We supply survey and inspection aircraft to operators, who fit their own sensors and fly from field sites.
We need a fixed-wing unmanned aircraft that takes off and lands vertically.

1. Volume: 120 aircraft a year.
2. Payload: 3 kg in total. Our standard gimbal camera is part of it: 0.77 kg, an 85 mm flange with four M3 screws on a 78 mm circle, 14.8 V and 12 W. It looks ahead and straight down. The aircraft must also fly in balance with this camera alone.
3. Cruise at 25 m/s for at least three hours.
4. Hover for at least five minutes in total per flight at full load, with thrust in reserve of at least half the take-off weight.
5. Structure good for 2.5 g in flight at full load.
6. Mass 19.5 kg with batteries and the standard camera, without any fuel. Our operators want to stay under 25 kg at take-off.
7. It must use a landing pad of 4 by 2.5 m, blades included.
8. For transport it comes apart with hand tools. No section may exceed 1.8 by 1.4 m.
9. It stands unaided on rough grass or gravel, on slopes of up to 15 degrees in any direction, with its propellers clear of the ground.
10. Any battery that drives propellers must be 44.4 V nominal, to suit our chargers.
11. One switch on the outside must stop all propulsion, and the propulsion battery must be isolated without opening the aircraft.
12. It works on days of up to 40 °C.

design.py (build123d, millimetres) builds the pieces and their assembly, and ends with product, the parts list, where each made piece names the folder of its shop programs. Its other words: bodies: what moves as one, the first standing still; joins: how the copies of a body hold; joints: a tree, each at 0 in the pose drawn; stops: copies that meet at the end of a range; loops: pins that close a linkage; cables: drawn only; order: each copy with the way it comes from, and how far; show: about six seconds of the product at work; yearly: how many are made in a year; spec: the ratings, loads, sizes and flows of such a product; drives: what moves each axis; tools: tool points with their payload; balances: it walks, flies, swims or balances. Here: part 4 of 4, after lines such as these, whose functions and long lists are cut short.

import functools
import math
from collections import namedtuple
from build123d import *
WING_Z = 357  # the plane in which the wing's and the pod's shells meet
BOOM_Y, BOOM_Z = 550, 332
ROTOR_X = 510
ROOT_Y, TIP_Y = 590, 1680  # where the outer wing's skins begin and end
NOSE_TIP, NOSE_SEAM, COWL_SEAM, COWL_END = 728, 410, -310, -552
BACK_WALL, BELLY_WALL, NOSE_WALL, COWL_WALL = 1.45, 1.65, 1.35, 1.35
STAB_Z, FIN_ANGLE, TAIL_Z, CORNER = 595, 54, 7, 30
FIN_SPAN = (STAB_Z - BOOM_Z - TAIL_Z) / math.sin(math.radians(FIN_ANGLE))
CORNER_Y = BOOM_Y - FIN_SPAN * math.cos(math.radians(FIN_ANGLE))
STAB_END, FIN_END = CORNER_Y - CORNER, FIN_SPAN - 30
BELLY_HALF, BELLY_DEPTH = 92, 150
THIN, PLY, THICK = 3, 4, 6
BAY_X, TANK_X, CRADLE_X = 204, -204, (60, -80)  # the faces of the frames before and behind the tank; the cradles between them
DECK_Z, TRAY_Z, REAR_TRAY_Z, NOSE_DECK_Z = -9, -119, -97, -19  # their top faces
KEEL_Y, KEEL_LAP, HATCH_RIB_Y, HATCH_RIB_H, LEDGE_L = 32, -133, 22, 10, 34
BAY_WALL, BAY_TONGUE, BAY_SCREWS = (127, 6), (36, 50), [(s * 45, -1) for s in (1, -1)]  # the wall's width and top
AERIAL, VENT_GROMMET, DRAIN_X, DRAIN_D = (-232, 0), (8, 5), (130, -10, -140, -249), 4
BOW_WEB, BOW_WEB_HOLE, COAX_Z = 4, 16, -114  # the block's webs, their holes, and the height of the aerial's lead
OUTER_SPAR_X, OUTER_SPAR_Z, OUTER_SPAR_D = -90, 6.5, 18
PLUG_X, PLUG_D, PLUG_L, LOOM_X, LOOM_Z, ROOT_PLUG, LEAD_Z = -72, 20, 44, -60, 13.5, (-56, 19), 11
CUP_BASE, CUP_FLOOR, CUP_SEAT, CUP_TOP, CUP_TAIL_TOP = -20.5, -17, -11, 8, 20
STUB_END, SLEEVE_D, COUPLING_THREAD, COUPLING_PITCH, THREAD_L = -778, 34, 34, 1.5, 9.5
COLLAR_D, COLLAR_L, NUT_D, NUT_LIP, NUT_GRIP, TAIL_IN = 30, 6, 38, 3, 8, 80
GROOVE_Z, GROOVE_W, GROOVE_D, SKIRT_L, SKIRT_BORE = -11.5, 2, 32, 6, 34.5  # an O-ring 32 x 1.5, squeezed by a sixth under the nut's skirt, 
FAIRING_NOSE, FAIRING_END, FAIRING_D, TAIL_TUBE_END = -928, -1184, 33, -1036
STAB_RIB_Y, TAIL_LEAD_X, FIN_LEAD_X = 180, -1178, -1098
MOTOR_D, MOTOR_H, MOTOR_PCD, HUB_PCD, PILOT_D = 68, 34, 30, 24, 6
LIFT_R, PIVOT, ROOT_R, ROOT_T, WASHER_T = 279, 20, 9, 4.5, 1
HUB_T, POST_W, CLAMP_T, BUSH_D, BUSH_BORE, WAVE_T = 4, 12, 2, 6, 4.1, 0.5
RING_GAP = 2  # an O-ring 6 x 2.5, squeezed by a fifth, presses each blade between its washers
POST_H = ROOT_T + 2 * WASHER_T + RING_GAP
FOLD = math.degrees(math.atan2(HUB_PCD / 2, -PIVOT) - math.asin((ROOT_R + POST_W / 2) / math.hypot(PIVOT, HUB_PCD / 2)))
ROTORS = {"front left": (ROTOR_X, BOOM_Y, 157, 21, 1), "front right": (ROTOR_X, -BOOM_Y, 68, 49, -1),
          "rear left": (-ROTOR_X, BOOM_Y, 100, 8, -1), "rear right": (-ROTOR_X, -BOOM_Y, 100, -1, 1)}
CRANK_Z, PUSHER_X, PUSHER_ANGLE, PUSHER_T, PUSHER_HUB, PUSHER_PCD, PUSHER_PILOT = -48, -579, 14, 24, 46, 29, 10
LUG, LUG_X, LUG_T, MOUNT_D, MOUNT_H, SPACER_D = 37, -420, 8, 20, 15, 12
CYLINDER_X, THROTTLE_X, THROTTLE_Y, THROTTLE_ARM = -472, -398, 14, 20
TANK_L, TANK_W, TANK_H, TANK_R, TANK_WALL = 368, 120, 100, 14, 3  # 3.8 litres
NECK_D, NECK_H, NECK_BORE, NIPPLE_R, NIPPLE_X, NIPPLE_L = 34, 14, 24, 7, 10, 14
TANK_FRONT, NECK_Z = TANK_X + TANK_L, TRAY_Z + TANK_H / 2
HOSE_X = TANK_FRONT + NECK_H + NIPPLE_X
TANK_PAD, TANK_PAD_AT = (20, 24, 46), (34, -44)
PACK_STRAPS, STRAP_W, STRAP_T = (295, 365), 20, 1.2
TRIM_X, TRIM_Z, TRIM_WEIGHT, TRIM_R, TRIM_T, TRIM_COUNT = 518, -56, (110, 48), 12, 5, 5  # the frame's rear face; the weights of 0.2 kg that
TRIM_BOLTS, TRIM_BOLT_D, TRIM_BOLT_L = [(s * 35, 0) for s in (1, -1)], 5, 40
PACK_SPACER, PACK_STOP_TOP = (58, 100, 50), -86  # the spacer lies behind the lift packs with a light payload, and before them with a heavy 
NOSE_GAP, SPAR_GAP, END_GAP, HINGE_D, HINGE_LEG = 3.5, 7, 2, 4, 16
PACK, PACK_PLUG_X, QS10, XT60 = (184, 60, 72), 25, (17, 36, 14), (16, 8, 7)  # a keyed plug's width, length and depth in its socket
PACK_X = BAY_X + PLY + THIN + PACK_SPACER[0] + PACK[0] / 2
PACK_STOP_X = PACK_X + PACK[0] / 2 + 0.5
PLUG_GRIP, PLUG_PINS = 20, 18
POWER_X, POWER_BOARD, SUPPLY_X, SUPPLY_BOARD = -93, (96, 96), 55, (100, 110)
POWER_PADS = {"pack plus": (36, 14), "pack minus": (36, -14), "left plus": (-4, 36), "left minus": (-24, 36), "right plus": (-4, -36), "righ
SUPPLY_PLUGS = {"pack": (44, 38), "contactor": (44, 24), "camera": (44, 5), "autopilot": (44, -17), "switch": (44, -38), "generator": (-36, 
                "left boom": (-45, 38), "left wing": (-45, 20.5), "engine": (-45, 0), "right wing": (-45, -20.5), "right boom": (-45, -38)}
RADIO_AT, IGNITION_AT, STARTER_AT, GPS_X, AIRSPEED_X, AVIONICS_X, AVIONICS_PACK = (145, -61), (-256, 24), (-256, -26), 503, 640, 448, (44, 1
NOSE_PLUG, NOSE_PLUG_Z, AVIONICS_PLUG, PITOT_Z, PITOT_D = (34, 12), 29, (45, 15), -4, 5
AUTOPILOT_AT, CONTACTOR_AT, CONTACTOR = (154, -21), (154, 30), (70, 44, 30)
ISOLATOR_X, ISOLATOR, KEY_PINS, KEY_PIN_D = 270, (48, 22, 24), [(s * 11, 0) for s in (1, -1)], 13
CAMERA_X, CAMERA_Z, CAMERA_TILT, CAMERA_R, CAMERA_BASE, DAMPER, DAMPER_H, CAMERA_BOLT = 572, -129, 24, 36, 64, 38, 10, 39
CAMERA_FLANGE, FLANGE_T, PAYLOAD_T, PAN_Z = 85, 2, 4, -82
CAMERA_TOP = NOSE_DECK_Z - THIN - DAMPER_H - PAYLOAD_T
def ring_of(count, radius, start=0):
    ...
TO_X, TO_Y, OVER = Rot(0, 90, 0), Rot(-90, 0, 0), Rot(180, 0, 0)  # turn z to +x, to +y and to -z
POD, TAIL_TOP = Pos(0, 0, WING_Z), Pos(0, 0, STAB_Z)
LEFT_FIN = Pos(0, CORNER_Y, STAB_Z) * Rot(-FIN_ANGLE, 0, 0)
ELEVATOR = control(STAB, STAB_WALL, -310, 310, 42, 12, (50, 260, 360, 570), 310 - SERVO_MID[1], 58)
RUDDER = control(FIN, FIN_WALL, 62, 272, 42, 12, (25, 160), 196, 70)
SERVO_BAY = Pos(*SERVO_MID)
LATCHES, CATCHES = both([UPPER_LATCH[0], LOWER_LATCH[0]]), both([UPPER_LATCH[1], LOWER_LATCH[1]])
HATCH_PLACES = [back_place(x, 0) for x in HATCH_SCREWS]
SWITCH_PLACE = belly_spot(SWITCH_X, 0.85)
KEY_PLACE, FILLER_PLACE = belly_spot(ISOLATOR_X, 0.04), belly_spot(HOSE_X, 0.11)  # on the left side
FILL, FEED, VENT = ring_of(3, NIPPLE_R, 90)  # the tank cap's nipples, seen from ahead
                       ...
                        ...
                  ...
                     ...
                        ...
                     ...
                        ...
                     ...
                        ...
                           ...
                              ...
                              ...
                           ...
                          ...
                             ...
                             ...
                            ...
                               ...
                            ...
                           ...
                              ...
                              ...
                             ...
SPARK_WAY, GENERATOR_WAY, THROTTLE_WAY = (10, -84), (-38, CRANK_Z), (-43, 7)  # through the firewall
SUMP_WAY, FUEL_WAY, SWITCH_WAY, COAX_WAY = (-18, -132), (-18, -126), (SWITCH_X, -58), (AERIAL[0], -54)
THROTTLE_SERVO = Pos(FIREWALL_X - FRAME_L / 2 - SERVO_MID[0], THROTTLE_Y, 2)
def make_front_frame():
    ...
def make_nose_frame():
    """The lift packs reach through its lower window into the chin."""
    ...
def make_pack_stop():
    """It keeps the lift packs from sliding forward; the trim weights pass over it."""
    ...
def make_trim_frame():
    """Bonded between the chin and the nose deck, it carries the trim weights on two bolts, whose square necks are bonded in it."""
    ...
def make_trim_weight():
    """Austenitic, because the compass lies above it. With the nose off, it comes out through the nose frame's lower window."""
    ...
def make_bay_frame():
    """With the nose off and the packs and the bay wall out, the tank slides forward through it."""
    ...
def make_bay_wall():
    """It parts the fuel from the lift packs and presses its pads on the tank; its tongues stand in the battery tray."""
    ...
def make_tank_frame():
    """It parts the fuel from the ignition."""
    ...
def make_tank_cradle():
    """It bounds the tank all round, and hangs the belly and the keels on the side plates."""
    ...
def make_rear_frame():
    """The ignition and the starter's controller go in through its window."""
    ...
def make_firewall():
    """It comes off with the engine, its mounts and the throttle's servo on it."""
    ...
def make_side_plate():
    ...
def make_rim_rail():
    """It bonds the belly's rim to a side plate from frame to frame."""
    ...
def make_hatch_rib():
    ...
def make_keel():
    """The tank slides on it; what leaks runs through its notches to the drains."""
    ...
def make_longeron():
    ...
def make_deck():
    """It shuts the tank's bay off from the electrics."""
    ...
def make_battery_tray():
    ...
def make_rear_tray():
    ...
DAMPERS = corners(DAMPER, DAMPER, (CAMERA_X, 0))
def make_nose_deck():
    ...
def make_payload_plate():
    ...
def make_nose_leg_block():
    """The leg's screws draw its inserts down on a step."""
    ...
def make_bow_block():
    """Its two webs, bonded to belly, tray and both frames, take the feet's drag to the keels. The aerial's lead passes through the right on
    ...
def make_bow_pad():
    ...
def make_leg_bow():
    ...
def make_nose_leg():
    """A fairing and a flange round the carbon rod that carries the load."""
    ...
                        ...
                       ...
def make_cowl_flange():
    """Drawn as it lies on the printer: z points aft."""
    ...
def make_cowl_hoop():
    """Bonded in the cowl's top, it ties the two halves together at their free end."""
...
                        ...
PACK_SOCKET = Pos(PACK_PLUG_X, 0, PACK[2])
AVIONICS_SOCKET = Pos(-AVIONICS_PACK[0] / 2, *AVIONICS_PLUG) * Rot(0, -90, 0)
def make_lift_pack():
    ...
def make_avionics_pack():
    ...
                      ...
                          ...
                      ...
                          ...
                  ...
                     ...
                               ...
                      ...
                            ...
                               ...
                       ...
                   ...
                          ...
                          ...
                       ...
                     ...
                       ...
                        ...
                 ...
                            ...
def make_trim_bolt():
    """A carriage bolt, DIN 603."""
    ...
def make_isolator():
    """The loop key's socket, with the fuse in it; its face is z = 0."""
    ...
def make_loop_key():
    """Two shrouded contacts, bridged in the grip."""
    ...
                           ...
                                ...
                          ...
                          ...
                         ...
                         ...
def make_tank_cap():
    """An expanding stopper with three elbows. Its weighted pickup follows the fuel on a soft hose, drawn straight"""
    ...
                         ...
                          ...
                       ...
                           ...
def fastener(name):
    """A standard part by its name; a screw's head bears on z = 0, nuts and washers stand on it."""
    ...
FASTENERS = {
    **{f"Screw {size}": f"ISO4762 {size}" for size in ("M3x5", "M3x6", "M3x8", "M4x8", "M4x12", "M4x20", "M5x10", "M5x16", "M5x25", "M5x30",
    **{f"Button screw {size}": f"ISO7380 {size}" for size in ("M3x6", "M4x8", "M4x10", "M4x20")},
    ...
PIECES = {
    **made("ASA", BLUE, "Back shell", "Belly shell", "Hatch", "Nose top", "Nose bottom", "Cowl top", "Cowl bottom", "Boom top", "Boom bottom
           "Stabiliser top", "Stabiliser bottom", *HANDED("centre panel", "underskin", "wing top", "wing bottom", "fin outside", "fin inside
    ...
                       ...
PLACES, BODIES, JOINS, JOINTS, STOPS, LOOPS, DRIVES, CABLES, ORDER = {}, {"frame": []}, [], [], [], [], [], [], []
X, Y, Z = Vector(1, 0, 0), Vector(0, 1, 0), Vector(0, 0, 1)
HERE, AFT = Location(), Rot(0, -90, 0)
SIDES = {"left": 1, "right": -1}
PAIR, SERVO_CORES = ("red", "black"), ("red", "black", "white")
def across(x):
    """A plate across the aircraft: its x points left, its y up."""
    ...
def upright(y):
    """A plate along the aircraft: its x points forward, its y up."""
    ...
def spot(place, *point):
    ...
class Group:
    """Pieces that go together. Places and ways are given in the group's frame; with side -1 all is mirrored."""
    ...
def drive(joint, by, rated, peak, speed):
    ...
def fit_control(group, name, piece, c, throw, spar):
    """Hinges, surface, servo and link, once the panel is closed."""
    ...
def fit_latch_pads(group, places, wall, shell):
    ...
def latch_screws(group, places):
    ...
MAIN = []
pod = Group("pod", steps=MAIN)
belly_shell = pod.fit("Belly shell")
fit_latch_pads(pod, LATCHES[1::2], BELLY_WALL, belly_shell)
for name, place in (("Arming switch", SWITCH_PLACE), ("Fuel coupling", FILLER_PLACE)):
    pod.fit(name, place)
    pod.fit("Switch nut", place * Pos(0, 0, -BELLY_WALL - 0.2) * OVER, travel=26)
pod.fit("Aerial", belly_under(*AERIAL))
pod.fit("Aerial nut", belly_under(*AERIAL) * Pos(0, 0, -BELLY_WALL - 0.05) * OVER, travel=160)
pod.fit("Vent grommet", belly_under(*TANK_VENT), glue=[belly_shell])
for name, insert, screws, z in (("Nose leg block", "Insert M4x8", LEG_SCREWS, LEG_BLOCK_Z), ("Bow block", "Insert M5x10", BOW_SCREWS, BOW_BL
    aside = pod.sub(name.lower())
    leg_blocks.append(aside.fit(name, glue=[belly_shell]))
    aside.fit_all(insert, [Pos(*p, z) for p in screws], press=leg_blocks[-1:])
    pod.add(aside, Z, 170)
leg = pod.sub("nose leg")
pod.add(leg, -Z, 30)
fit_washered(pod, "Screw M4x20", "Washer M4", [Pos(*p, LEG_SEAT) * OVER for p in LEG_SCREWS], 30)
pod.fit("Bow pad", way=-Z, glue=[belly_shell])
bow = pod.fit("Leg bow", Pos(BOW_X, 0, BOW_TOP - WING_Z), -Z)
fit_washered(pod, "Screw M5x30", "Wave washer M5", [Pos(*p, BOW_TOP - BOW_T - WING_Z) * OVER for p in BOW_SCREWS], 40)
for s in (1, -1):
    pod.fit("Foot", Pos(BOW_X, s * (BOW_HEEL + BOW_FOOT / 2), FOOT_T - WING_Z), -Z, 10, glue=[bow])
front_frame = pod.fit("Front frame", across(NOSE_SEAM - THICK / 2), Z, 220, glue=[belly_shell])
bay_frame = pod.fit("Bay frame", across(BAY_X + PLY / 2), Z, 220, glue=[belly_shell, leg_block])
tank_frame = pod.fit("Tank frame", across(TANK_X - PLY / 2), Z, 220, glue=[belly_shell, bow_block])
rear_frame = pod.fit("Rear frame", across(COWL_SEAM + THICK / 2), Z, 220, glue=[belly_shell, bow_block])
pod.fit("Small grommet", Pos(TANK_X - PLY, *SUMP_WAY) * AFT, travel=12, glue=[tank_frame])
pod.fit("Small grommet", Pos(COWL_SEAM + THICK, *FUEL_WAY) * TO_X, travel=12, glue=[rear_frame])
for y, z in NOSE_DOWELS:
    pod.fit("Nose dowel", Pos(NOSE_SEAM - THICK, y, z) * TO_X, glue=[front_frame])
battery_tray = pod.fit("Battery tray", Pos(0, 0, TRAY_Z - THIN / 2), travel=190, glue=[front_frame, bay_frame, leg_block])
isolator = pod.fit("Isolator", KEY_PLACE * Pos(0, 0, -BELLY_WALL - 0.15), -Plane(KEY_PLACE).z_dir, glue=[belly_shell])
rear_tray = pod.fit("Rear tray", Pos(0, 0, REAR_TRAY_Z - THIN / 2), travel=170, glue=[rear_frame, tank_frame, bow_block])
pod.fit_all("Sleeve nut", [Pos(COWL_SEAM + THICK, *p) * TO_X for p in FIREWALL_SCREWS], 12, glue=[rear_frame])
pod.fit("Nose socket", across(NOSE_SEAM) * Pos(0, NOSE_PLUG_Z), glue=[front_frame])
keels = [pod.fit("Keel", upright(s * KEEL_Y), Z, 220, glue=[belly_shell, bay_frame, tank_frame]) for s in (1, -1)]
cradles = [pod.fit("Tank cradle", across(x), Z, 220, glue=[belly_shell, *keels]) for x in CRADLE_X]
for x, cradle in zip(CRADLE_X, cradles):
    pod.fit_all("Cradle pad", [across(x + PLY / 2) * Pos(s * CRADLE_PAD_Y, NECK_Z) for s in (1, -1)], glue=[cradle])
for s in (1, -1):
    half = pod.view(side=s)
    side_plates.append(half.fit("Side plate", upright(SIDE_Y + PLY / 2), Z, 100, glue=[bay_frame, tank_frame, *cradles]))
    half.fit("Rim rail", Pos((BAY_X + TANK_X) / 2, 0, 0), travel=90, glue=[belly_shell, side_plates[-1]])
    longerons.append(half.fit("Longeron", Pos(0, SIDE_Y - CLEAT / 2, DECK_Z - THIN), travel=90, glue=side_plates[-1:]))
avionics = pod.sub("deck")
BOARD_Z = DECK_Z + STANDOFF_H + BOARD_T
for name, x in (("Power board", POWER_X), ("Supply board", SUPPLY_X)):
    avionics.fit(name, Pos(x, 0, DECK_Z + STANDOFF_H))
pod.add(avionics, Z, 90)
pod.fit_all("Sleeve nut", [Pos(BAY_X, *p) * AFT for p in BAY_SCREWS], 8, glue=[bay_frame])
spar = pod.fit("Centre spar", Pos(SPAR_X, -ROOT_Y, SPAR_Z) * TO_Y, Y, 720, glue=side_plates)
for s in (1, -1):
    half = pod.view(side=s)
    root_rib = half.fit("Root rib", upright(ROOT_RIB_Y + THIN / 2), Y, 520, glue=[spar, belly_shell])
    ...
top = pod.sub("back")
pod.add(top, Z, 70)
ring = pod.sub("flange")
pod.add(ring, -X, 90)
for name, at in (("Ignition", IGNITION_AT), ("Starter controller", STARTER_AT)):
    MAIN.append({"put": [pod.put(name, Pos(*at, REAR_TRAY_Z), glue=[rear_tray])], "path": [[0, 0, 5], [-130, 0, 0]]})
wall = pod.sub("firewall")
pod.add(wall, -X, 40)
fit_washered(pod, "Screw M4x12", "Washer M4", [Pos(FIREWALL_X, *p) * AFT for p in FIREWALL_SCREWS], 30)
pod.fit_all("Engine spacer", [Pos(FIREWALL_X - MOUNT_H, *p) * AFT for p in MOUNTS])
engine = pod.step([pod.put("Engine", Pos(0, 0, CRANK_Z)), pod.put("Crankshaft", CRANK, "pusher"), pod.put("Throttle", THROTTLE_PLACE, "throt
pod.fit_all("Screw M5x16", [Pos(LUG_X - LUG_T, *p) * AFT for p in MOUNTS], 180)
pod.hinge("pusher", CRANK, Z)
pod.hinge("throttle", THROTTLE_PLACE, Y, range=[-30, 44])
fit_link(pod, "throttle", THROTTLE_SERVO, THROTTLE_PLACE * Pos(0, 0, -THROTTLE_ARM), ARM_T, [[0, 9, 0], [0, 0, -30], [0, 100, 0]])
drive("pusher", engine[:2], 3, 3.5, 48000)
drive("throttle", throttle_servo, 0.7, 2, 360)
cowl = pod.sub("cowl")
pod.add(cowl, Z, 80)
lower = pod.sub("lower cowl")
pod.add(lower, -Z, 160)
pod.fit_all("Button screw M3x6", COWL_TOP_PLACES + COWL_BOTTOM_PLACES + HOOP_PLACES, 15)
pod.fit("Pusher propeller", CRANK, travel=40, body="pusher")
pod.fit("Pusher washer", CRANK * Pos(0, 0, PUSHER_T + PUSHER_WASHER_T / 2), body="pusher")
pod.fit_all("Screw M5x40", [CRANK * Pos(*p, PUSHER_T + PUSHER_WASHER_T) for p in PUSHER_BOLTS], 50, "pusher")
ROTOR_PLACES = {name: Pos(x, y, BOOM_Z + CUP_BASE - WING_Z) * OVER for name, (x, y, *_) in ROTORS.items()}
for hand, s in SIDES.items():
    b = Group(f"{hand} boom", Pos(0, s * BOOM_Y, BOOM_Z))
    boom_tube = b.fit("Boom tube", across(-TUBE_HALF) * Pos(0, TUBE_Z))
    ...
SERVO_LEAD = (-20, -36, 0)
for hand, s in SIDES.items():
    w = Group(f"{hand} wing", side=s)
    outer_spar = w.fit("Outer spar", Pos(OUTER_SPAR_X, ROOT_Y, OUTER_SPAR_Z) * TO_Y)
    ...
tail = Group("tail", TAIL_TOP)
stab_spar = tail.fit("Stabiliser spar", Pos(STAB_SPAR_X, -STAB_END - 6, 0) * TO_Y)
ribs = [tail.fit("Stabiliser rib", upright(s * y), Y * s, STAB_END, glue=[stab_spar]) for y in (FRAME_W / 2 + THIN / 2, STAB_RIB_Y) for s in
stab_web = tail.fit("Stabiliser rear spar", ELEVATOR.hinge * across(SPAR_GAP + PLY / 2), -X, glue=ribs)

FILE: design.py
tail.fit("Servo frame", ELEVATOR.servo * SERVO_BAY, -Z, glue=ribs[:2])
tail_corners = {s: tail.view(side=s).fit("Left tail corner", way=Y, glue=[stab_spar]) for s in (1, -1)}
skin = tail.fit("Stabiliser top", way=Z, glue=[*ribs, stab_web, *tail_corners.values()])
tail.fit("Stabiliser bottom", way=-Z, glue=[*ribs, stab_web, *tail_corners.values(), skin])
fit_control(tail, "elevator", "Elevator", ELEVATOR, 25, stab_web)
TUBE_AXIS = Pos(0, FIN_SPAN, 0)
for hand, s in SIDES.items():
    f = Group(f"{hand} fin", LEFT_FIN, s, tail.steps)
    fin_spar = f.fit("Fin spar", FIN_SPAR_PLACE, glue=[tail_corners[s]])
    root = f.fit("Left fin root", way=FIN_SPAR_WAY, travel=60, glue=[fin_spar])
    skin = f.fit("Left fin outside", way=Z, glue=[root, tail_corners[s]])
    web = f.fit("Fin rear spar", RUDDER.hinge * across(SPAR_GAP + PLY / 2), -Z, glue=[skin])
    rib = f.fit("Fin rib", RUDDER.hinge * upright(FIN_RIB_Y + THIN / 2), -Z, glue=[skin, web])
    f.fit("Servo frame", RUDDER.servo * SERVO_BAY, -Z, glue=[rib])
    f.fit("Left fin inside", way=-Z, glue=[root, tail_corners[s], skin, web, rib])
    fit_control(f, f"{hand} rudder", "Rudder", RUDDER, 25, web)
    t = f.view(TUBE_AXIS * Rot(FIN_ANGLE, 0, 0))
    tail_tube = t.fit("Tail tube", Pos(TAIL_TUBE_END, 0, 0) * TO_X, travel=120, glue=[root])
    t.fit("Coupling nut", Pos(STUB_END + NUT_GRIP + SKIRT_L, 0, 0) * TO_X, travel=110)
    t.fit("Coupling collar", Pos(STUB_END, 0, 0) * AFT, X, 100, glue=[tail_tube])
    t.fit("Tail plug", Pos(STUB_END + TAIL_IN, 0, 0) * TO_X * Rot(0, 0, 180), glue=[tail_tube])

    def up_the_fin(z):
        return [(STUB_END + TAIL_IN - 14, FIN_SPAN, z), (FIN_LEAD_X, FIN_SPAN, z), (FIN_LEAD_X, FIN_END - 18, z), spot(RUDDER.hinge, 21, RUDDER.span + 2, z)]
    f.lead(2.5, SERVO_CORES, *up_the_fin(-1.4), spot(RUDDER.hinge, 21, FIN_RIB_Y - 18, -1.4), spot(RUDDER.servo, -20, FIN_RIB_Y - RUDDER.horn - 18, 0), spot(RUDDER.servo, *SERVO_LEAD))
    if hand == "right":
        over = LEFT_FIN.inverse() * TAIL_TOP
        servo_end = spot(ELEVATOR.servo, *SERVO_LEAD)
        f.lead(2.5, SERVO_CORES, *up_the_fin(1.4), spot(RUDDER.hinge, 21, 10, 1.4), (TAIL_LEAD_X, CORNER + 4, 0), (TAIL_LEAD_X, CORNER / 2, -1.5),
                *(spot(over, TAIL_LEAD_X, y, z) for y, z in ((CORNER_Y - CORNER / 2, -1.5), (STAB_END - 4, 0), (STAB_RIB_Y + 20, -1.5), (60, -1.5))), spot(over, servo_end.X, -servo_end.Y, servo_end.Z))
pod.add(tail, -X, TAIL_IN + 20)

# ---- Tank, batteries and nose: all go in from ahead
fuel = pod.sub("tank", Pos(0, 0, TRAY_Z))
tank = fuel.fit("Fuel tank")
fuel.fit("Tank cap", across(TANK_FRONT + NECK_H) * Pos(0, TANK_H / 2), travel=TANK_L + 20, press=[tank])
pod.add(fuel, X, NOSE_SEAM - TANK_X + 20)
door = pod.sub("bay wall")
bay_wall = door.fit("Bay wall", across(BAY_X + PLY + THIN / 2))
door.fit_all("Tank pad", [Pos(BAY_X + PLY, s * TANK_PAD_AT[0], TANK_PAD_AT[1]) * Rot(90, 0, 0) * AFT for s in (1, -1)], glue=[bay_wall])
pod.add(door, X, 260)
MAIN[-1] = {"put": MAIN[-1]["put"], "path": [[0, 0, THIN + 0.5], [260, 0, 0]]}
pod.fit_all("Button screw M4x10", [Pos(BAY_X + PLY + THIN, *p) * TO_X for p in BAY_SCREWS], 210)
pod.fit("Pack spacer", Pos(PACK_X - (PACK[0] + PACK_SPACER[0]) / 2, 0, TRAY_Z), X, 220, rests=[battery_tray])
packs = [pod.fit("Lift pack", Pos(PACK_X, s * PACK[1] / 2, TRAY_Z), X, 220) for s in (1, -1)]
for x in PACK_STRAPS:
    pod.strap("Pack strap", across(x) * Pos(0, TRAY_Z + (PACK[2] - THIN) / 2), *packs, battery_tray)
PACK_PLUGS = [Pos(PACK_X, s * PACK[1] / 2, TRAY_Z) * PACK_SOCKET for s in (1, -1)]
for place, pack in zip(PACK_PLUGS, packs):
    MAIN.append({"put": [pod.put("Pack plug", place, press=[pack])], "path": [[0, 0, QS10[2] + 2], [60, 0, 0]]})
pod.fit("Loop key", KEY_PLACE * Pos(0, 0, 0.05), press=[isolator])

nose = pod.sub("nose")
chin = nose.fit("Nose bottom")
fit_latch_pads(nose, CATCHES[1::2], NOSE_WALL, chin)
nose_frame = nose.fit("Nose frame", across(NOSE_SEAM + THICK / 2), Z, 200, glue=[chin])
nose.fit("Pack stop", across(PACK_STOP_X + PLY / 2), Z, 160, glue=[chin])
trim = nose.sub("trim frame")
trim_frame = trim.fit("Trim frame", across(TRIM_X + THICK / 2), glue=[chin])
trim.fit_all("Trim bolt", [across(TRIM_X + THICK) * Pos(y, TRIM_Z + z) for y, z in TRIM_BOLTS], TRIM_BOLT_L + 5, glue=[trim_frame])
nose.add(trim, Z, 110)
shelf = nose.sub("deck")
nose_deck = shelf.fit("Nose deck", Pos(0, 0, NOSE_DECK_Z - THIN / 2), glue=[chin, nose_frame, trim_frame])
mount = shelf.sub("mount")
mount.fit("Payload plate", Pos(CAMERA_X, 0, CAMERA_TOP + PAYLOAD_T / 2))
for p in DAMPERS:
    mount.fit("Camera damper", Pos(*p, CAMERA_TOP + PAYLOAD_T))
    mount.fit("Screw M3x8", Pos(*p, CAMERA_TOP) * OVER)
shelf.add(mount, -Z, 30)
shelf.fit_all("Lock nut M3", [Pos(*p, NOSE_DECK_Z) for p in DAMPERS])
for name, x in (("Satellite receiver", GPS_X), ("Airspeed sensor", AIRSPEED_X)):
    shelf.fit(name, Pos(x, 0, NOSE_DECK_Z), glue=[nose_deck])
nose.add(shelf, Z, 90)
nose.fit("Nose plug", across(NOSE_SEAM) * Pos(0, NOSE_PLUG_Z) * OVER, glue=[nose_frame])
hood = nose.sub("top")
nose_top = hood.fit("Nose top", glue=[chin, nose_frame])
fit_latch_pads(hood, CATCHES[0::2], NOSE_WALL, nose_top)
nose.add(hood, Z, 60)
PAN, TILT = Pos(CAMERA_X, 0, CAMERA_Z), Pos(CAMERA_X, 0, CAMERA_Z) * Rot(0, CAMERA_TILT, 0)
camera = nose.step([nose.put("Camera base", Pos(CAMERA_X, 0, CAMERA_TOP)), nose.put("Camera yoke", PAN, "camera pan"), nose.put("Camera ball", TILT, "camera tilt"),
                    nose.put("Camera window", TILT * Pos(52, 0, 0) * TO_X, "camera tilt")], -Z, 130)
nose.fit_all("Screw M3x6", [Pos(CAMERA_X + x, y, CAMERA_TOP - FLANGE_T) * OVER for x, y in ring_of(4, CAMERA_BOLT, 45)], 140)
nose.hinge("camera pan", Pos(CAMERA_X, 0, PAN_Z + 8), Z, range=[-170, 170])
nose.hinge("camera tilt", PAN, Y, on="camera pan", range=[-20 - CAMERA_TILT, 90 - CAMERA_TILT])
drive("camera pan", camera[:2], 0.15, 0.3, 90)
drive("camera tilt", camera[1:3], 0.15, 0.3, 90)
AVIONICS = Pos(AVIONICS_X, 0, NOSE_DECK_Z)
pack = nose.fit("Avionics pack", AVIONICS, -X, 80)
nose.strap("Avionics strap", upright(0) * Pos(AVIONICS_X, NOSE_DECK_Z + (AVIONICS_PACK[2] - THIN) / 2), pack, nose_deck)
nose.fit("Avionics plug", AVIONICS * AVIONICS_SOCKET, travel=40, press=[pack])
tip = nose.fit("Nose tip", across(NOSE_TIP), glue=[chin, nose_top])
nose.fit("Pitot tube", Pos(NOSE_TIP, 0, PITOT_Z) * TO_X, travel=50, glue=[tip])
nose.fit_all("Latch catch", CATCHES, 15)
latch_screws(nose, CATCHES)
for k in range(TRIM_COUNT):
    nose.fit("Trim weight", across(TRIM_X - (k + 0.5) * TRIM_T) * Pos(0, TRIM_Z), -X, 130)
nose.fit_all("Lock nut M5", [Pos(TRIM_X - TRIM_COUNT * TRIM_T, y, TRIM_Z + z) * AFT for y, z in TRIM_BOLTS], 110)
pod.add(nose, X, 60)
pod.fit_all("Toggle latch", LATCHES, 15)
latch_screws(pod, LATCHES)
lid = pod.sub("hatch")
hatch = lid.fit("Hatch")
for s in (1, -1):
    lid.fit("Hatch rib", upright(s * HATCH_RIB_Y), -Z, glue=[hatch])
pod.add(lid, Z, 30)
pod.fit_all("Button screw M4x8", HATCH_PLACES, 15)

# ---- Lift propellers
for where, (x, y, angle, fold, turn) in ROTORS.items():
    name = f"{where} rotor"
    seat = ROTOR_PLACES[where] * Rot(0, 0, -angle) * Pos(0, 0, MOTOR_H)
    p = pod.sub(f"{where} propeller", seat)
    hub = p.fit("Propeller hub", body=name)
    for k, (pivot, folded) in enumerate(zip(PIVOTS, (fold, -fold))):
        root, joint = Pos(*pivot, HUB_T + WASHER_T + ROOT_T / 2), f"{where} blade {k + 1}"
        p.fit("Button screw M4x20", Pos(*pivot, 0) * OVER, body=name)
        p.fit("Pivot bush", Pos(*pivot, HUB_T), body=name)
        p.fit("Friction washer", Pos(*pivot, HUB_T), body=name)
        copy = p.fit("Clockwise blade" if turn > 0 else "Anticlockwise blade", root * Rot(0, 0, 180 * k - folded), body=joint)
        washer = p.fit("Friction washer", Pos(*pivot, HUB_T + WASHER_T + ROOT_T), body=name)
        p.fit("Blade ring", Pos(*pivot, HUB_T + POST_H - RING_GAP / 2), body=name)
        ends = [round(end - folded, 1) for end in (-FOLD, FOLD)]
        p.hinge(joint, root, -Z, on=name, range=ends, holds_by=[washer, copy])
        STOPS += [{"joint": joint, "at": end, "between": [copy, hub]} for end in ends]
    p.fit("Clamp plate", Pos(0, 0, HUB_T + POST_H + CLAMP_T / 2), body=name)
    p.fit_all("Lock nut M4", [Pos(*pivot, HUB_T + POST_H + CLAMP_T) for pivot in PIVOTS], body=name)
    pod.add(p, -Z, 30)
    pod.fit_all("Screw M4x20", [seat * Pos(*screw, HUB_T + POST_H + CLAMP_T) for screw in HUB_SCREWS], body=name)
ORDER += MAIN


# ---- Cables in the pod
def power_pad(name): return Vector(POWER_X, 0, BOARD_Z) + Vector(*POWER_PADS[name])

def supply_plug(name, aside=0): return Vector(SUPPLY_X, aside, BOARD_Z) + Vector(*SUPPLY_PLUGS[name])
def riser(foot, z): return foot, Vector(foot.X, foot.Y, z)


OVER_SPAR, OVER_BOXES, TRUNK_D = 33, 26, 8
# The lift rail: left pack, contactor, power board, right pack, loop key
left_plus, left_minus, right_plus, right_minus = (spot(place, 0, s * PLUG_PINS / 2, PLUG_GRIP) for place in PACK_PLUGS for s in (-1, 1))
inlet, outlet = (Vector(CONTACTOR_AT[0] + s * CONTACTOR[0] / 2, POWER_PADS["pack plus"][1], DECK_Z + 24) for s in (1, -1))
pod.cable(TRUNK_D, "red", *riser(left_plus, 2), (250, inlet.Y, inlet.Z), inlet)
pod.cable(TRUNK_D, "red", outlet, outlet - 15 * X, (50, outlet.Y, OVER_SPAR), *riser(power_pad("pack plus"), OVER_SPAR)[::-1])
y = POWER_PADS["pack minus"][1]
pod.cable(TRUNK_D, "black", *riser(power_pad("pack minus"), OVER_SPAR), (110, y, OVER_SPAR), (215, y, 24), *riser(right_minus, 2)[::-1])
for colour, pin, (x, _), reach in zip(("black", "red"), (left_minus, right_plus), KEY_PINS, (50, 95)):
    pod.cable(TRUNK_D, colour, *riser(pin, 9), *(spot(KEY_PLACE, x, 0, -BELLY_WALL - ISOLATOR[2] - depth) for depth in (reach, 0.15)))
for s in (1, -1):
    half = pod.view(side=s)
    for name, colour, x in (("left plus", "red", LOOM_X + 4), ("left minus", "black", LOOM_X - 4)):
        foot = power_pad(name)
        half.cable(5.5, colour, *riser(foot, 17), (foot.X, 110, 17), (x - 12, 180, 8), (x, 230, 8), (x, BOOM_Y - PLUG_D / 2 + 0.4, 8))
    foot = supply_plug("left boom")
    half.cable(5, "grey", *riser(foot, OVER_SPAR), (-72, foot.Y, OVER_SPAR), (-72, 110, 14), (LOOM_X, 230, LOOM_Z), (LOOM_X, BOOM_Y - PLUG_D / 2, LOOM_Z))
    foot = supply_plug("left wing")
    half.lead(3, SERVO_CORES, *riser(foot, OVER_SPAR - 2), (-47, foot.Y, OVER_SPAR - 2), (-51, 60, 19), (ROOT_PLUG[0], 260, ROOT_PLUG[1]), (ROOT_PLUG[0], ROOT_Y - 14, ROOT_PLUG[1]))
# Round the autopilot
x, y = AUTOPILOT_AT
crown = DECK_Z + 23
pod.cable(2.5, "white", *riser(power_pad("sense"), 39), (90, POWER_PADS["sense"][1], 39), *riser(Vector(x - 14, y + 16, crown), 37)[::-1])
pod.cable(2, "grey", *riser(supply_plug("autopilot"), 22), *riser(Vector(x - 30, y - 3, crown), 22)[::-1])
pod.cable(2.5, "white", *riser(Vector(x - 19, y - 15, crown), 31), *riser(Vector(x - 19, RADIO_AT[1], DECK_Z + 13), 31)[::-1])
pod.cable(2.5, "black", (RADIO_AT[0] - 30, RADIO_AT[1], 0), (108, RADIO_AT[1], 0), (80, -64, 12), (5, -64, 32), (-60, -64, 32), (-120, -56, 32), (-190, COAX_WAY[1], 24), (*COAX_WAY, 24),
          (*COAX_WAY, COAX_Z), (*AERIAL, COAX_Z), (*AERIAL, 8 - BELLY_DEPTH))
pod.cable(4, "grey", spot(SWITCH_PLACE, 0, 0, -16), spot(SWITCH_PLACE, 0, 0, -34), (*SWITCH_WAY, -40), (*SWITCH_WAY, 24), (150, -46, 24), *riser(supply_plug("switch"), 24)[::-1])
foot = supply_plug("contactor")
pod.lead(3, PAIR, *riser(foot, 17), (outlet.X, foot.Y, 17))
# To the nose: the avionics pack's pair, the camera's loom, and the bus (5 V, ground, CAN) of the satellite receiver and the airspeed sensor
pack_way, camera_way, bus_way = ([Vector(x, y, NOSE_PLUG_Z) for x in (350, NOSE_SEAM - 14, NOSE_SEAM + 14)] for y in (9, 0, -9))
foot = supply_plug("pack")
pod.lead(4.5, PAIR, *riser(foot, OVER_BOXES), (215, foot.Y, OVER_BOXES), *pack_way[:2])
pod.cable(4, "grey", *riser(supply_plug("camera"), OVER_BOXES), *camera_way[:2])
pod.cable(3, "white", *riser(Vector(AUTOPILOT_AT[0] + 16, -4, crown), OVER_BOXES), (250, -5, OVER_BOXES), *bus_way[:2])
pin = spot(AVIONICS * AVIONICS_SOCKET, XT60[0] / 2, 0, 5)
pod.lead(4.5, PAIR, pack_way[2], (453, pack_way[2].Y, NOSE_PLUG_Z), (453, pin.Y, NOSE_PLUG_Z), *riser(pin, NOSE_PLUG_Z)[::-1])
pod.cable(3, "black", camera_way[2], (500, 0, 26), (CAMERA_X, 0, 12), (CAMERA_X, 0, CAMERA_TOP))
pod.cable(2.5, "white", bus_way[2] + 2 * Y, (480, -7, 21), (GPS_X, 0, NOSE_DECK_Z + 15))
pod.cable(2.5, "white", bus_way[2] - 2 * Y, (500, -11, 24), (595, -8, 8), (AIRSPEED_X - 12, -5, -8))
pod.cable(4, "white", (AIRSPEED_X + 12, 0, PITOT_Z), (NOSE_TIP - 22, 0, PITOT_Z))
# To the engine
frame = TANK_X - 12
pod.cable(3, "black", *riser(supply_plug("engine", 6), OVER_SPAR), (frame, 6, 30), *riser(Vector(-240, IGNITION_AT[1], REAR_TRAY_Z + 24), -30)[::-1])
end = spot(THROTTLE_SERVO, *SERVO_LEAD)
pod.lead(3, SERVO_CORES, *riser(supply_plug("engine", 2), OVER_SPAR), (-245, 2, 29), (-285, *THROTTLE_WAY), (-330, *THROTTLE_WAY), (end.X, THROTTLE_WAY[0], end.Z), end)
pod.lead(4.5, PAIR, *riser(supply_plug("generator"), OVER_SPAR), (frame, -4, 30), *riser(Vector(-235, -14, REAR_TRAY_Z + 22), 0)[::-1])
pod.cable(3, "grey", *riser(supply_plug("starter"), OVER_SPAR + 3), (-100, -28, OVER_SPAR + 3), (frame, -28, 28), *riser(Vector(-235, -28, REAR_TRAY_Z + 22), 0)[::-1])
x, (y, z) = IGNITION_AT[0] - 32, SPARK_WAY
pod.cable(6, "black", (x, y, z - 1.5), (-330, y, z - 1.5), (-370, 0, CRANK_Z - 76), (-402, 0, CRANK_Z - 76))
pod.cable(2.5, "black", (x, y, z + 3.3), (-330, y, z + 3.3), (-390, 8, CRANK_Z - 20), (LUG_X, 8, CRANK_Z - 20))
x, (y, z) = STARTER_AT[0], GENERATOR_WAY
pod.cable(7, "black", (x, y, REAR_TRAY_Z + 22), (x, y, z), (-490, y, z), (-535, -23, z))
# Fuel, in petrol-proof hose with a clip at each nipple: the feed lies in the sump under the tank; the vent rises to the tank's roof, and lets vapour and overflow out under the belly
fill, feed, vent = (Vector(HOSE_X, y, NECK_Z + z) for y, z in (FILL, FEED, VENT))
pod.cable(5, "yellow", fill + NIPPLE_L * Y, fill + 30 * Y, spot(FILLER_PLACE, 0, 0, -36), spot(FILLER_PLACE, 0, 0, -24))
pod.cable(5, "yellow", *riser(feed - NIPPLE_L * Z, SUMP_WAY[1]), (120, *SUMP_WAY), (-225, *SUMP_WAY), (-270, *FUEL_WAY), (-345, *FUEL_WAY),
          (THROTTLE_X + 8, -26, -95), (THROTTLE_X + 8, -26, CRANK_Z - 5), (THROTTLE_X + 8, -8.5, CRANK_Z - 5))
pod.cable(5, "yellow", *riser(vent - NIPPLE_L * Z, -BELLY_DEPTH - 3))
pod.cable(5, "yellow", *(Vector(x, vent.Y, z) for x, z in ((TANK_FRONT + NECK_H - 10, vent.Z), (TANK_FRONT - 20, vent.Z), (TANK_FRONT - 45, TRAY_Z + TANK_H - TANK_WALL - 3))))


def copies(name, piece):
    return [place * piece for place in PLACES[name]]


if __name__ == "__main__":
    assembly = Compound(children=[
        *copies("Back shell", make_back_shell()),  # Back shell
        *copies("Belly shell", make_belly_shell()),  # Belly shell
        *copies("Hatch", make_hatch()),  # Hatch
        *copies("Nose top", make_nose_top()),  # Nose top
        *copies("Nose bottom", make_nose_bottom()),  # Nose bottom
        *copies("Cowl top", make_cowl_top()),  # Cowl top
        *copies("Cowl bottom", make_cowl_bottom()),  # Cowl bottom
        *copies("Boom top", make_boom_top()),  # Boom top
        *copies("Boom bottom", make_boom_bottom()),  # Boom bottom
        *copies("Stabiliser top", make_stabiliser_top()),  # Stabiliser top
        *copies("Stabiliser bottom", make_stabiliser_bottom()),  # Stabiliser bottom
        *copies("Left centre panel", make_left_centre_panel()),  # Left centre panel
        *copies("Right centre panel", make_right_centre_panel()),  # Right centre panel
        *copies("Left underskin", make_left_underskin()),  # Left underskin
        *copies("Right underskin", make_right_underskin()),  # Right underskin
        *copies("Left wing top", make_left_wing_top()),  # Left wing top
        *copies("Right wing top", make_right_wing_top()),  # Right wing top
        *copies("Left wing bottom", make_left_wing_bottom()),  # Left wing bottom
        *copies("Right wing bottom", make_right_wing_bottom()),  # Right wing bottom
        *copies("Left fin outside", make_left_fin_outside()),  # Left fin outside
        *copies("Right fin outside", make_right_fin_outside()),  # Right fin outside
        *copies("Left fin inside", make_left_fin_inside()),  # Left fin inside
        *copies("Right fin inside", make_right_fin_inside()),  # Right fin inside
        *copies("Servo cover", make_servo_cover()),  # Servo cover
        *copies("Cowl flange", make_cowl_flange()),  # Cowl flange
        *copies("Front frame", make_front_frame()),  # Front frame
        *copies("Nose frame", make_nose_frame()),  # Nose frame
        *copies("Bay frame", make_bay_frame()),  # Bay frame
        *copies("Tank frame", make_tank_frame()),  # Tank frame
        *copies("Rear frame", make_rear_frame()),  # Rear frame
        *copies("Bay wall", make_bay_wall()),  # Bay wall
        *copies("Tank cradle", make_tank_cradle()),  # Tank cradle
        *copies("Firewall", make_firewall()),  # Firewall
        *copies("Side plate", make_side_plate()),  # Side plate
        *copies("Keel", make_keel()),  # Keel
        *copies("Hatch rib", make_hatch_rib()),  # Hatch rib
        *copies("Deck", make_deck()),  # Deck
        *copies("Battery tray", make_battery_tray()),  # Battery tray
        *copies("Rear tray", make_rear_tray()),  # Rear tray
        *copies("Nose deck", make_nose_deck()),  # Nose deck
        *copies("Root rib", make_root_rib()),  # Root rib
        *copies("Inner rib", make_inner_rib()),  # Inner rib
        *copies("Seam rib", make_seam_rib()),  # Seam rib
        *copies("Boom rib", make_boom_rib()),  # Boom rib
        *copies("Joint rib", make_joint_rib()),  # Joint rib
        *copies("Socket plate", make_socket_plate()),  # Socket plate
        *copies("Wing rib A", make_wing_rib_a()),  # Wing rib A
        *copies("Wing rib B", make_wing_rib_b()),  # Wing rib B
        *copies("Wing rib C", make_wing_rib_c()),  # Wing rib C
        *copies("Wing rib D", make_wing_rib_d()),  # Wing rib D
        *copies("Wing rib E", make_wing_rib_e()),  # Wing rib E
        *copies("Wing rib F", make_wing_rib_f()),  # Wing rib F
        *copies("Wing rib G", make_wing_rib_g()),  # Wing rib G
        *copies("Wing rib H", make_wing_rib_h()),  # Wing rib H
        *copies("Wing rib I", make_wing_rib_i()),  # Wing rib I
        *copies("Wing rear spar", make_wing_rear_spar()),  # Wing rear spar
        *copies("Stabiliser rib", make_stabiliser_rib()),  # Stabiliser rib
        *copies("Stabiliser rear spar", make_stabiliser_rear_spar()),  # Stabiliser rear spar
        *copies("Fin rib", make_fin_rib()),  # Fin rib
        *copies("Fin rear spar", make_fin_rear_spar()),  # Fin rear spar
        *copies("Longeron", make_longeron()),  # Longeron
        *copies("Rim rail", make_rim_rail()),  # Rim rail
        *copies("Wing stringer", make_wing_stringer()),  # Wing stringer
        *copies("Aileron", make_aileron()),  # Aileron
        *copies("Elevator", make_elevator()),  # Elevator
        *copies("Rudder", make_rudder()),  # Rudder
        *copies("Nose leg", make_nose_leg()),  # Nose leg
        *copies("Nose tip", make_nose_tip()),  # Nose tip
        *copies("Left winglet", make_left_winglet()),  # Left winglet
        *copies("Right winglet", make_right_winglet()),  # Right winglet
        *copies("Left tail corner", make_left_tail_corner()),  # Left tail corner
        *copies("Right tail corner", make_right_tail_corner()),  # Right tail corner
        *copies("Left fin root", make_left_fin_root()),  # Left fin root
        *copies("Right fin root", make_right_fin_root()),  # Right fin root
        *copies("Nose leg block", make_nose_leg_block()),  # Nose leg block
        *copies("Bow block", make_bow_block()),  # Bow block
        *copies("Bow pad", make_bow_pad()),  # Bow pad
        *copies("Front ledge", make_front_ledge()),  # Front ledge
        *copies("Rear ledge", make_rear_ledge()),  # Rear ledge
        *copies("Latch pad", make_latch_pad()),  # Latch pad
        *copies("Horn", make_horn()),  # Horn
        *copies("Servo frame", make_servo_frame()),  # Servo frame
        *copies("Throttle bracket", make_throttle_bracket()),  # Throttle bracket
        *copies("Cowl hoop", make_cowl_hoop()),  # Cowl hoop
        *copies("Boom former A", make_boom_former_a()),  # Boom former A
        *copies("Boom former B", make_boom_former_b()),  # Boom former B
        *copies("Boom former C", make_boom_former_c()),  # Boom former C
        *copies("Boom former D", make_boom_former_d()),  # Boom former D
        *copies("Leg bow", make_leg_bow()),  # Leg bow
        *copies("Pivot bush", make_pivot_bush()),  # Pivot bush
        *copies("Payload plate", make_payload_plate()),  # Payload plate
        *copies("Front motor cup", make_front_motor_cup()),  # Front motor cup
        *copies("Rear motor cup", make_rear_motor_cup()),  # Rear motor cup
        *copies("Boom saddle", make_boom_saddle()),  # Boom saddle
        *copies("Saddle sleeve", make_saddle_sleeve()),  # Saddle sleeve
        *copies("Propeller hub", make_propeller_hub()),  # Propeller hub
        *copies("Clamp plate", make_clamp_plate()),  # Clamp plate
        *copies("Coupling collar", make_coupling_collar()),  # Coupling collar
        *copies("Joiner plug", make_joiner_plug()),  # Joiner plug
        *copies("Hardpoint", make_hardpoint()),  # Hardpoint
        *copies("Engine spacer", make_engine_spacer()),  # Engine spacer
        *copies("Pusher washer", make_pusher_washer()),  # Pusher washer
        *copies("Coupling sleeve", make_coupling_sleeve()),  # Coupling sleeve
        *copies("Coupling nut", make_coupling_nut()),  # Coupling nut
        *copies("Clockwise blade", make_clockwise_blade()),  # Clockwise blade
        *copies("Anticlockwise blade", make_anticlockwise_blade()),  # Anticlockwise blade
        *copies("Pusher propeller", make_pusher_propeller()),  # Pusher propeller
        *copies("Fuel tank", make_fuel_tank()),  # Fuel tank
        *copies("Power board", make_power_board()),  # Power board
        *copies("Supply board", make_supply_board()),  # Supply board
        *copies("Pack stop", make_pack_stop()),  # Pack stop
        *copies("Trim frame", make_trim_frame()),  # Trim frame
        *copies("Trim weight", make_trim_weight()),  # Trim weight
        *copies("Air scoop", make_air_scoop()),  # Air scoop
        *copies("Screw M3x5", fastener(FASTENERS["Screw M3x5"])),  # Screw M3x5
        *copies("Screw M3x6", fastener(FASTENERS["Screw M3x6"])),  # Screw M3x6
        *copies("Screw M3x8", fastener(FASTENERS["Screw M3x8"])),  # Screw M3x8
        *copies("Screw M4x8", fastener(FASTENERS["Screw M4x8"])),  # Screw M4x8
        *copies("Screw M4x12", fastener(FASTENERS["Screw M4x12"])),  # Screw M4x12
        *copies("Screw M4x20", fastener(FASTENERS["Screw M4x20"])),  # Screw M4x20
        *copies("Screw M5x10", fastener(FASTENERS["Screw M5x10"])),  # Screw M5x10
        *copies("Screw M5x16", fastener(FASTENERS["Screw M5x16"])),  # Screw M5x16
        *copies("Screw M5x25", fastener(FASTENERS["Screw M5x25"])),  # Screw M5x25
        *copies("Screw M5x30", fastener(FASTENERS["Screw M5x30"])),  # Screw M5x30
        *copies("Screw M5x40", fastener(FASTENERS["Screw M5x40"])),  # Screw M5x40
        *copies("Screw M6x65", fastener(FASTENERS["Screw M6x65"])),  # Screw M6x65
        *copies("Button screw M3x6", fastener(FASTENERS["Button screw M3x6"])),  # Button screw M3x6
        *copies("Button screw M4x8", fastener(FASTENERS["Button screw M4x8"])),  # Button screw M4x8
        *copies("Button screw M4x10", fastener(FASTENERS["Button screw M4x10"])),  # Button screw M4x10
        *copies("Button screw M4x20", fastener(FASTENERS["Button screw M4x20"])),  # Button screw M4x20
        *copies("Tapping screw 2.2x6.5", fastener(FASTENERS["Tapping screw 2.2x6.5"])),  # Tapping screw 2.2x6.5
        *copies("Tapping screw 2.2x9.5", fastener(FASTENERS["Tapping screw 2.2x9.5"])),  # Tapping screw 2.2x9.5
        *copies("Tapping screw 2.9x9.5", fastener(FASTENERS["Tapping screw 2.9x9.5"])),  # Tapping screw 2.9x9.5
        *copies("Lock nut M3", fastener(FASTENERS["Lock nut M3"])),  # Lock nut M3
        *copies("Lock nut M4", fastener(FASTENERS["Lock nut M4"])),  # Lock nut M4
        *copies("Lock nut M5", fastener(FASTENERS["Lock nut M5"])),  # Lock nut M5
        *copies("Insert M3x4", fastener(FASTENERS["Insert M3x4"])),  # Insert M3x4
        *copies("Insert M4x6", fastener(FASTENERS["Insert M4x6"])),  # Insert M4x6
        *copies("Insert M4x8", fastener(FASTENERS["Insert M4x8"])),  # Insert M4x8
        *copies("Insert M5x10", fastener(FASTENERS["Insert M5x10"])),  # Insert M5x10
        *copies("Push rod 40", fastener(FASTENERS["Push rod 40"])),  # Push rod 40
        *copies("Push rod 45", fastener(FASTENERS["Push rod 45"])),  # Push rod 45
        *copies("Push rod 50", fastener(FASTENERS["Push rod 50"])),  # Push rod 50
        *copies("Push rod 110", fastener(FASTENERS["Push rod 110"])),  # Push rod 110
        *copies("Wave washer M5", fastener(FASTENERS["Wave washer M5"])),  # Wave washer M5
        *copies("Wave washer M6", fastener(FASTENERS["Wave washer M6"])),  # Wave washer M6
        *copies("Nut M3", fastener(FASTENERS["Nut M3"])),  # Nut M3
        *copies("Coupling ring", fastener(FASTENERS["Coupling ring"])),  # Coupling ring
        *copies("Aerial nut", fastener(FASTENERS["Aerial nut"])),  # Aerial nut
        *copies("Blade ring", fastener(FASTENERS["Blade ring"])),  # Blade ring
        *copies("Nose dowel", fastener(FASTENERS["Nose dowel"])),  # Nose dowel
        *copies("Wing dowel", fastener(FASTENERS["Wing dowel"])),  # Wing dowel
        *copies("Cup pin", fastener(FASTENERS["Cup pin"])),  # Cup pin
        *copies("Washer M4", fastener(FASTENERS["Washer M4"])),  # Washer M4
        *copies("Foot", make_foot()),  # Foot
        *copies("Centre spar", make_centre_spar()),  # Centre spar
        *copies("Wing joiner", make_wing_joiner()),  # Wing joiner
        *copies("Outer spar", make_outer_spar()),  # Outer spar
        *copies("Boom tube", make_boom_tube()),  # Boom tube
        *copies("Stub tube", make_stub_tube()),  # Stub tube
        *copies("Tail tube", make_tail_tube()),  # Tail tube
        *copies("Stabiliser spar", make_stabiliser_spar()),  # Stabiliser spar
        *copies("Fin spar", make_fin_spar()),  # Fin spar
        *copies("Leg rod", make_leg_rod()),  # Leg rod
        *copies("Leg cap", make_leg_cap()),  # Leg cap
        *copies("Motor base", make_motor_base()),  # Motor base
        *copies("Motor stator", make_motor_stator()),  # Motor stator
        *copies("Motor bearing", make_motor_bearing()),  # Motor bearing
        *copies("Motor bell", make_motor_bell()),  # Motor bell
        *copies("Speed controller", make_speed_controller()),  # Speed controller
        *copies("Engine", make_engine()),  # Engine
        *copies("Crankshaft", make_crankshaft()),  # Crankshaft
        *copies("Throttle", make_throttle()),  # Throttle
        *copies("Engine mount", make_engine_mount()),  # Engine mount
        *copies("Ignition", make_ignition()),  # Ignition
        *copies("Starter controller", make_starter_controller()),  # Starter controller
        *copies("Tank cap", make_tank_cap()),  # Tank cap
        *copies("Fuel coupling", make_fuel_coupling()),  # Fuel coupling
        *copies("Tank pad", make_tank_pad()),  # Tank pad
        *copies("Cradle pad", make_cradle_pad()),  # Cradle pad
        *copies("Pack spacer", make_pack_spacer()),  # Pack spacer
        *copies("Trim bolt", make_trim_bolt()),  # Trim bolt
        *copies("Sleeve nut", make_sleeve_nut()),  # Sleeve nut
        *copies("Servo case", make_servo_case()),  # Servo case
        *copies("Servo arm", make_servo_arm()),  # Servo arm
        *copies("Ball stud", make_ball_stud()),  # Ball stud
        *copies("Ball socket", make_ball_socket()),  # Ball socket
        *copies("Hinge fork", make_hinge_fork()),  # Hinge fork
        *copies("Hinge tongue", make_hinge_tongue()),  # Hinge tongue
        *copies("Camera base", make_camera_base()),  # Camera base
        *copies("Camera yoke", make_camera_yoke()),  # Camera yoke
        *copies("Camera ball", make_camera_ball()),  # Camera ball
        *copies("Camera window", make_camera_window()),  # Camera window
        *copies("Camera damper", make_camera_damper()),  # Camera damper
        *copies("Toggle latch", make_toggle_latch()),  # Toggle latch
        *copies("Latch catch", make_latch_catch()),  # Latch catch
        *copies("Boom plug", make_boom_plug()),  # Boom plug
        *copies("Boom socket", make_boom_socket()),  # Boom socket
        *copies("Wing plug", make_wing_plug()),  # Wing plug
        *copies("Wing socket", make_wing_socket()),  # Wing socket
        *copies("Tail plug", make_tail_plug()),  # Tail plug
        *copies("Tail socket", make_tail_socket()),  # Tail socket
        *copies("Nose plug", make_nose_plug()),  # Nose plug
        *copies("Nose socket", make_nose_socket()),  # Nose socket
        *copies("Lift pack", make_lift_pack()),  # Lift pack
        *copies("Avionics pack", make_avionics_pack()),  # Avionics pack
        *copies("Pack plug", make_pack_plug()),  # Pack plug
        *copies("Avionics plug", make_avionics_plug()),  # Avionics plug
        *copies("Isolator", make_isolator()),  # Isolator
        *copies("Loop key", make_loop_key()),  # Loop key
        *copies("Contactor", make_contactor()),  # Contactor
        *copies("Autopilot", make_autopilot()),  # Autopilot
        *copies("Autopilot pad", make_autopilot_pad()),  # Autopilot pad
        *copies("Radio", make_radio()),  # Radio
        *copies("Aerial", make_aerial()),  # Aerial
        *copies("Satellite receiver", make_satellite_receiver()),  # Satellite receiver
        *copies("Airspeed sensor", make_airspeed_sensor()),  # Airspeed sensor
        *copies("Pitot tube", make_pitot_tube()),  # Pitot tube
        *copies("Arming switch", make_arming_switch()),  # Arming switch
        *copies("Switch nut", make_switch_nut()),  # Switch nut
        *copies("Board standoff", make_board_standoff()),  # Board standoff

        *copies("Controller standoff", make_controller_standoff()),  # Controller standoff
        *copies("Friction washer", make_friction_washer()),  # Friction washer
        *copies("Small grommet", make_small_grommet()),  # Small grommet
        *copies("Large grommet", make_large_grommet()),  # Large grommet
        *copies("Loom grommet", make_loom_grommet()),  # Loom grommet
        *copies("Vent grommet", make_vent_grommet()),  # Vent grommet
        *copies("Pack strap", make_pack_strap()),  # Pack strap
        *copies("Avionics strap", make_avionics_strap()),  # Avionics strap
    ])

ROTOR_TURNS = lambda turns: {f"{where} rotor": -360 * turns * rotor[4] for where, rotor in ROTORS.items()}
SPREAD = {f"{where} blade {k + 1}": -folded for where, rotor in ROTORS.items() for k, folded in enumerate((rotor[3], -rotor[3]))}
product = {
    "name": "Twin-boom VTOL drone",
    "yearly": 120,
    "pieces": PIECES,
    "bodies": BODIES,
    "joins": JOINS,
    "joints": JOINTS,
    "stops": STOPS,
    "loops": LOOPS,
    "drives": DRIVES,
    "tools": [{"on": "Payload plate-1", "at": [CAMERA_X, 0, WING_Z + CAMERA_TOP], "payload_kg": 3}],
    "balances": True,  # it flies; at rest it stands on three legs
    #   The pusher gives 105 N at rest and 64 N at 25 m/s (8,000 rpm, 2.9 N m); a cruise at 25 m/s takes 24 N and 6,000 rpm.
    # Trim: as drawn, with the camera alone, the lift packs lie forward and all trim weights are in the nose. More payload takes the weights' place, kilogram for kilogram;
    #   with the full 3 kg, camera included, they are all out and the packs lie aft, behind their spacer. The tank lies on the centre of gravity.
    # Joints without a stop are bounded by their servo's or the camera's end points; the ranges of the control surfaces are those that the autopilot allows
    # Lift rail: two 6S packs in series through the loop key and its 200 A fuse, 44.4 V, 100 A in hover, 240 A for seconds. A 16 mm2 pair leads through the contactor to the power board,
    #   whose shunts measure it; an 8 AWG pair goes to each boom's plug, a 12 AWG pair from there to each 80 A controller, and three phase leads to each motor. The controllers are sensorless and brake electrically.
    # Avionics rail: the 4S pack in the nose, 14.8 V. The starter-generator's controller draws 15 A from it for two seconds to crank, and then charges it. On the supply board each of the
    #   four converters, the camera, the ignition and the arming line has its own fuse.
    # Servo rails: three of 8 V, 5 A, with two servos on each. Aileron servos by the wing leads; rudder and elevator servos by the boom and tail looms; the throttle's by an engine lead.
    # Logic rail: 5 V, 3 A from the supply board to the autopilot, which feeds the radio, and the satellite receiver and the airspeed sensor on a CAN bus through the nose's plug. Its twelve outputs reach
    #   the controllers, the servos, the starter and the ignition's switch through the supply board; its inputs are the arming line, the power board's sense lead and the engine's Hall sensor, by way of the ignition.
    # Stop: one pole of the arming switch opens the ignition's supply; the other drops the contactor, which cuts the four lift drives, and disables the starter. The loop key, on the outside, isolates the packs.
    "cables": CABLES,
    "order": ORDER,
    # The right hinges' axes are mirrored: equal angles move the ailerons against each other, for roll, and both rudders to one side, for yaw
    "show": [
        {"move": {"left aileron": 20, "right aileron": 20, "elevator": 25, "left rudder": 25, "right rudder": 25, "camera pan": -100, "camera tilt": 40}, "seconds": 0.8},
        {"move": {"left aileron": -20, "right aileron": -20, "elevator": -25, "left rudder": -25, "right rudder": -25, "camera pan": 100, "camera tilt": -30}, "seconds": 1},
        {"move": {**dict.fromkeys(("left aileron", "right aileron", "elevator", "left rudder", "right rudder", "camera pan", "camera tilt"), 0), **SPREAD, **ROTOR_TURNS(1)}, "seconds": 1},
        {"move": {**ROTOR_TURNS(5), "pusher": 720, "throttle": -20}, "seconds": 1.6, "steady": True},
        {"move": {**ROTOR_TURNS(6), "pusher": 2880, "throttle": 44, "elevator": 8, "camera tilt": 45}, "seconds": 1.6, "steady": True},
    ],
    "spec": {"grams": 19500, "size": [None, 3500, None], "volts": 44.4,
             # A rotor's peak thrust, and an outer wing's lift at 2.5 g
             "loads": [{"on": "Front motor cup-1", "newtons": 115, "way": [0, 0, 1], "at": [ROTOR_X, BOOM_Y, BOOM_Z + CUP_BASE]},
                       {"on": "Outer spar-1", "newtons": 170, "way": [0, 0, 1], "at": [OUTER_SPAR_X, 1100, WING_Z + OUTER_SPAR_Z]}]},
}
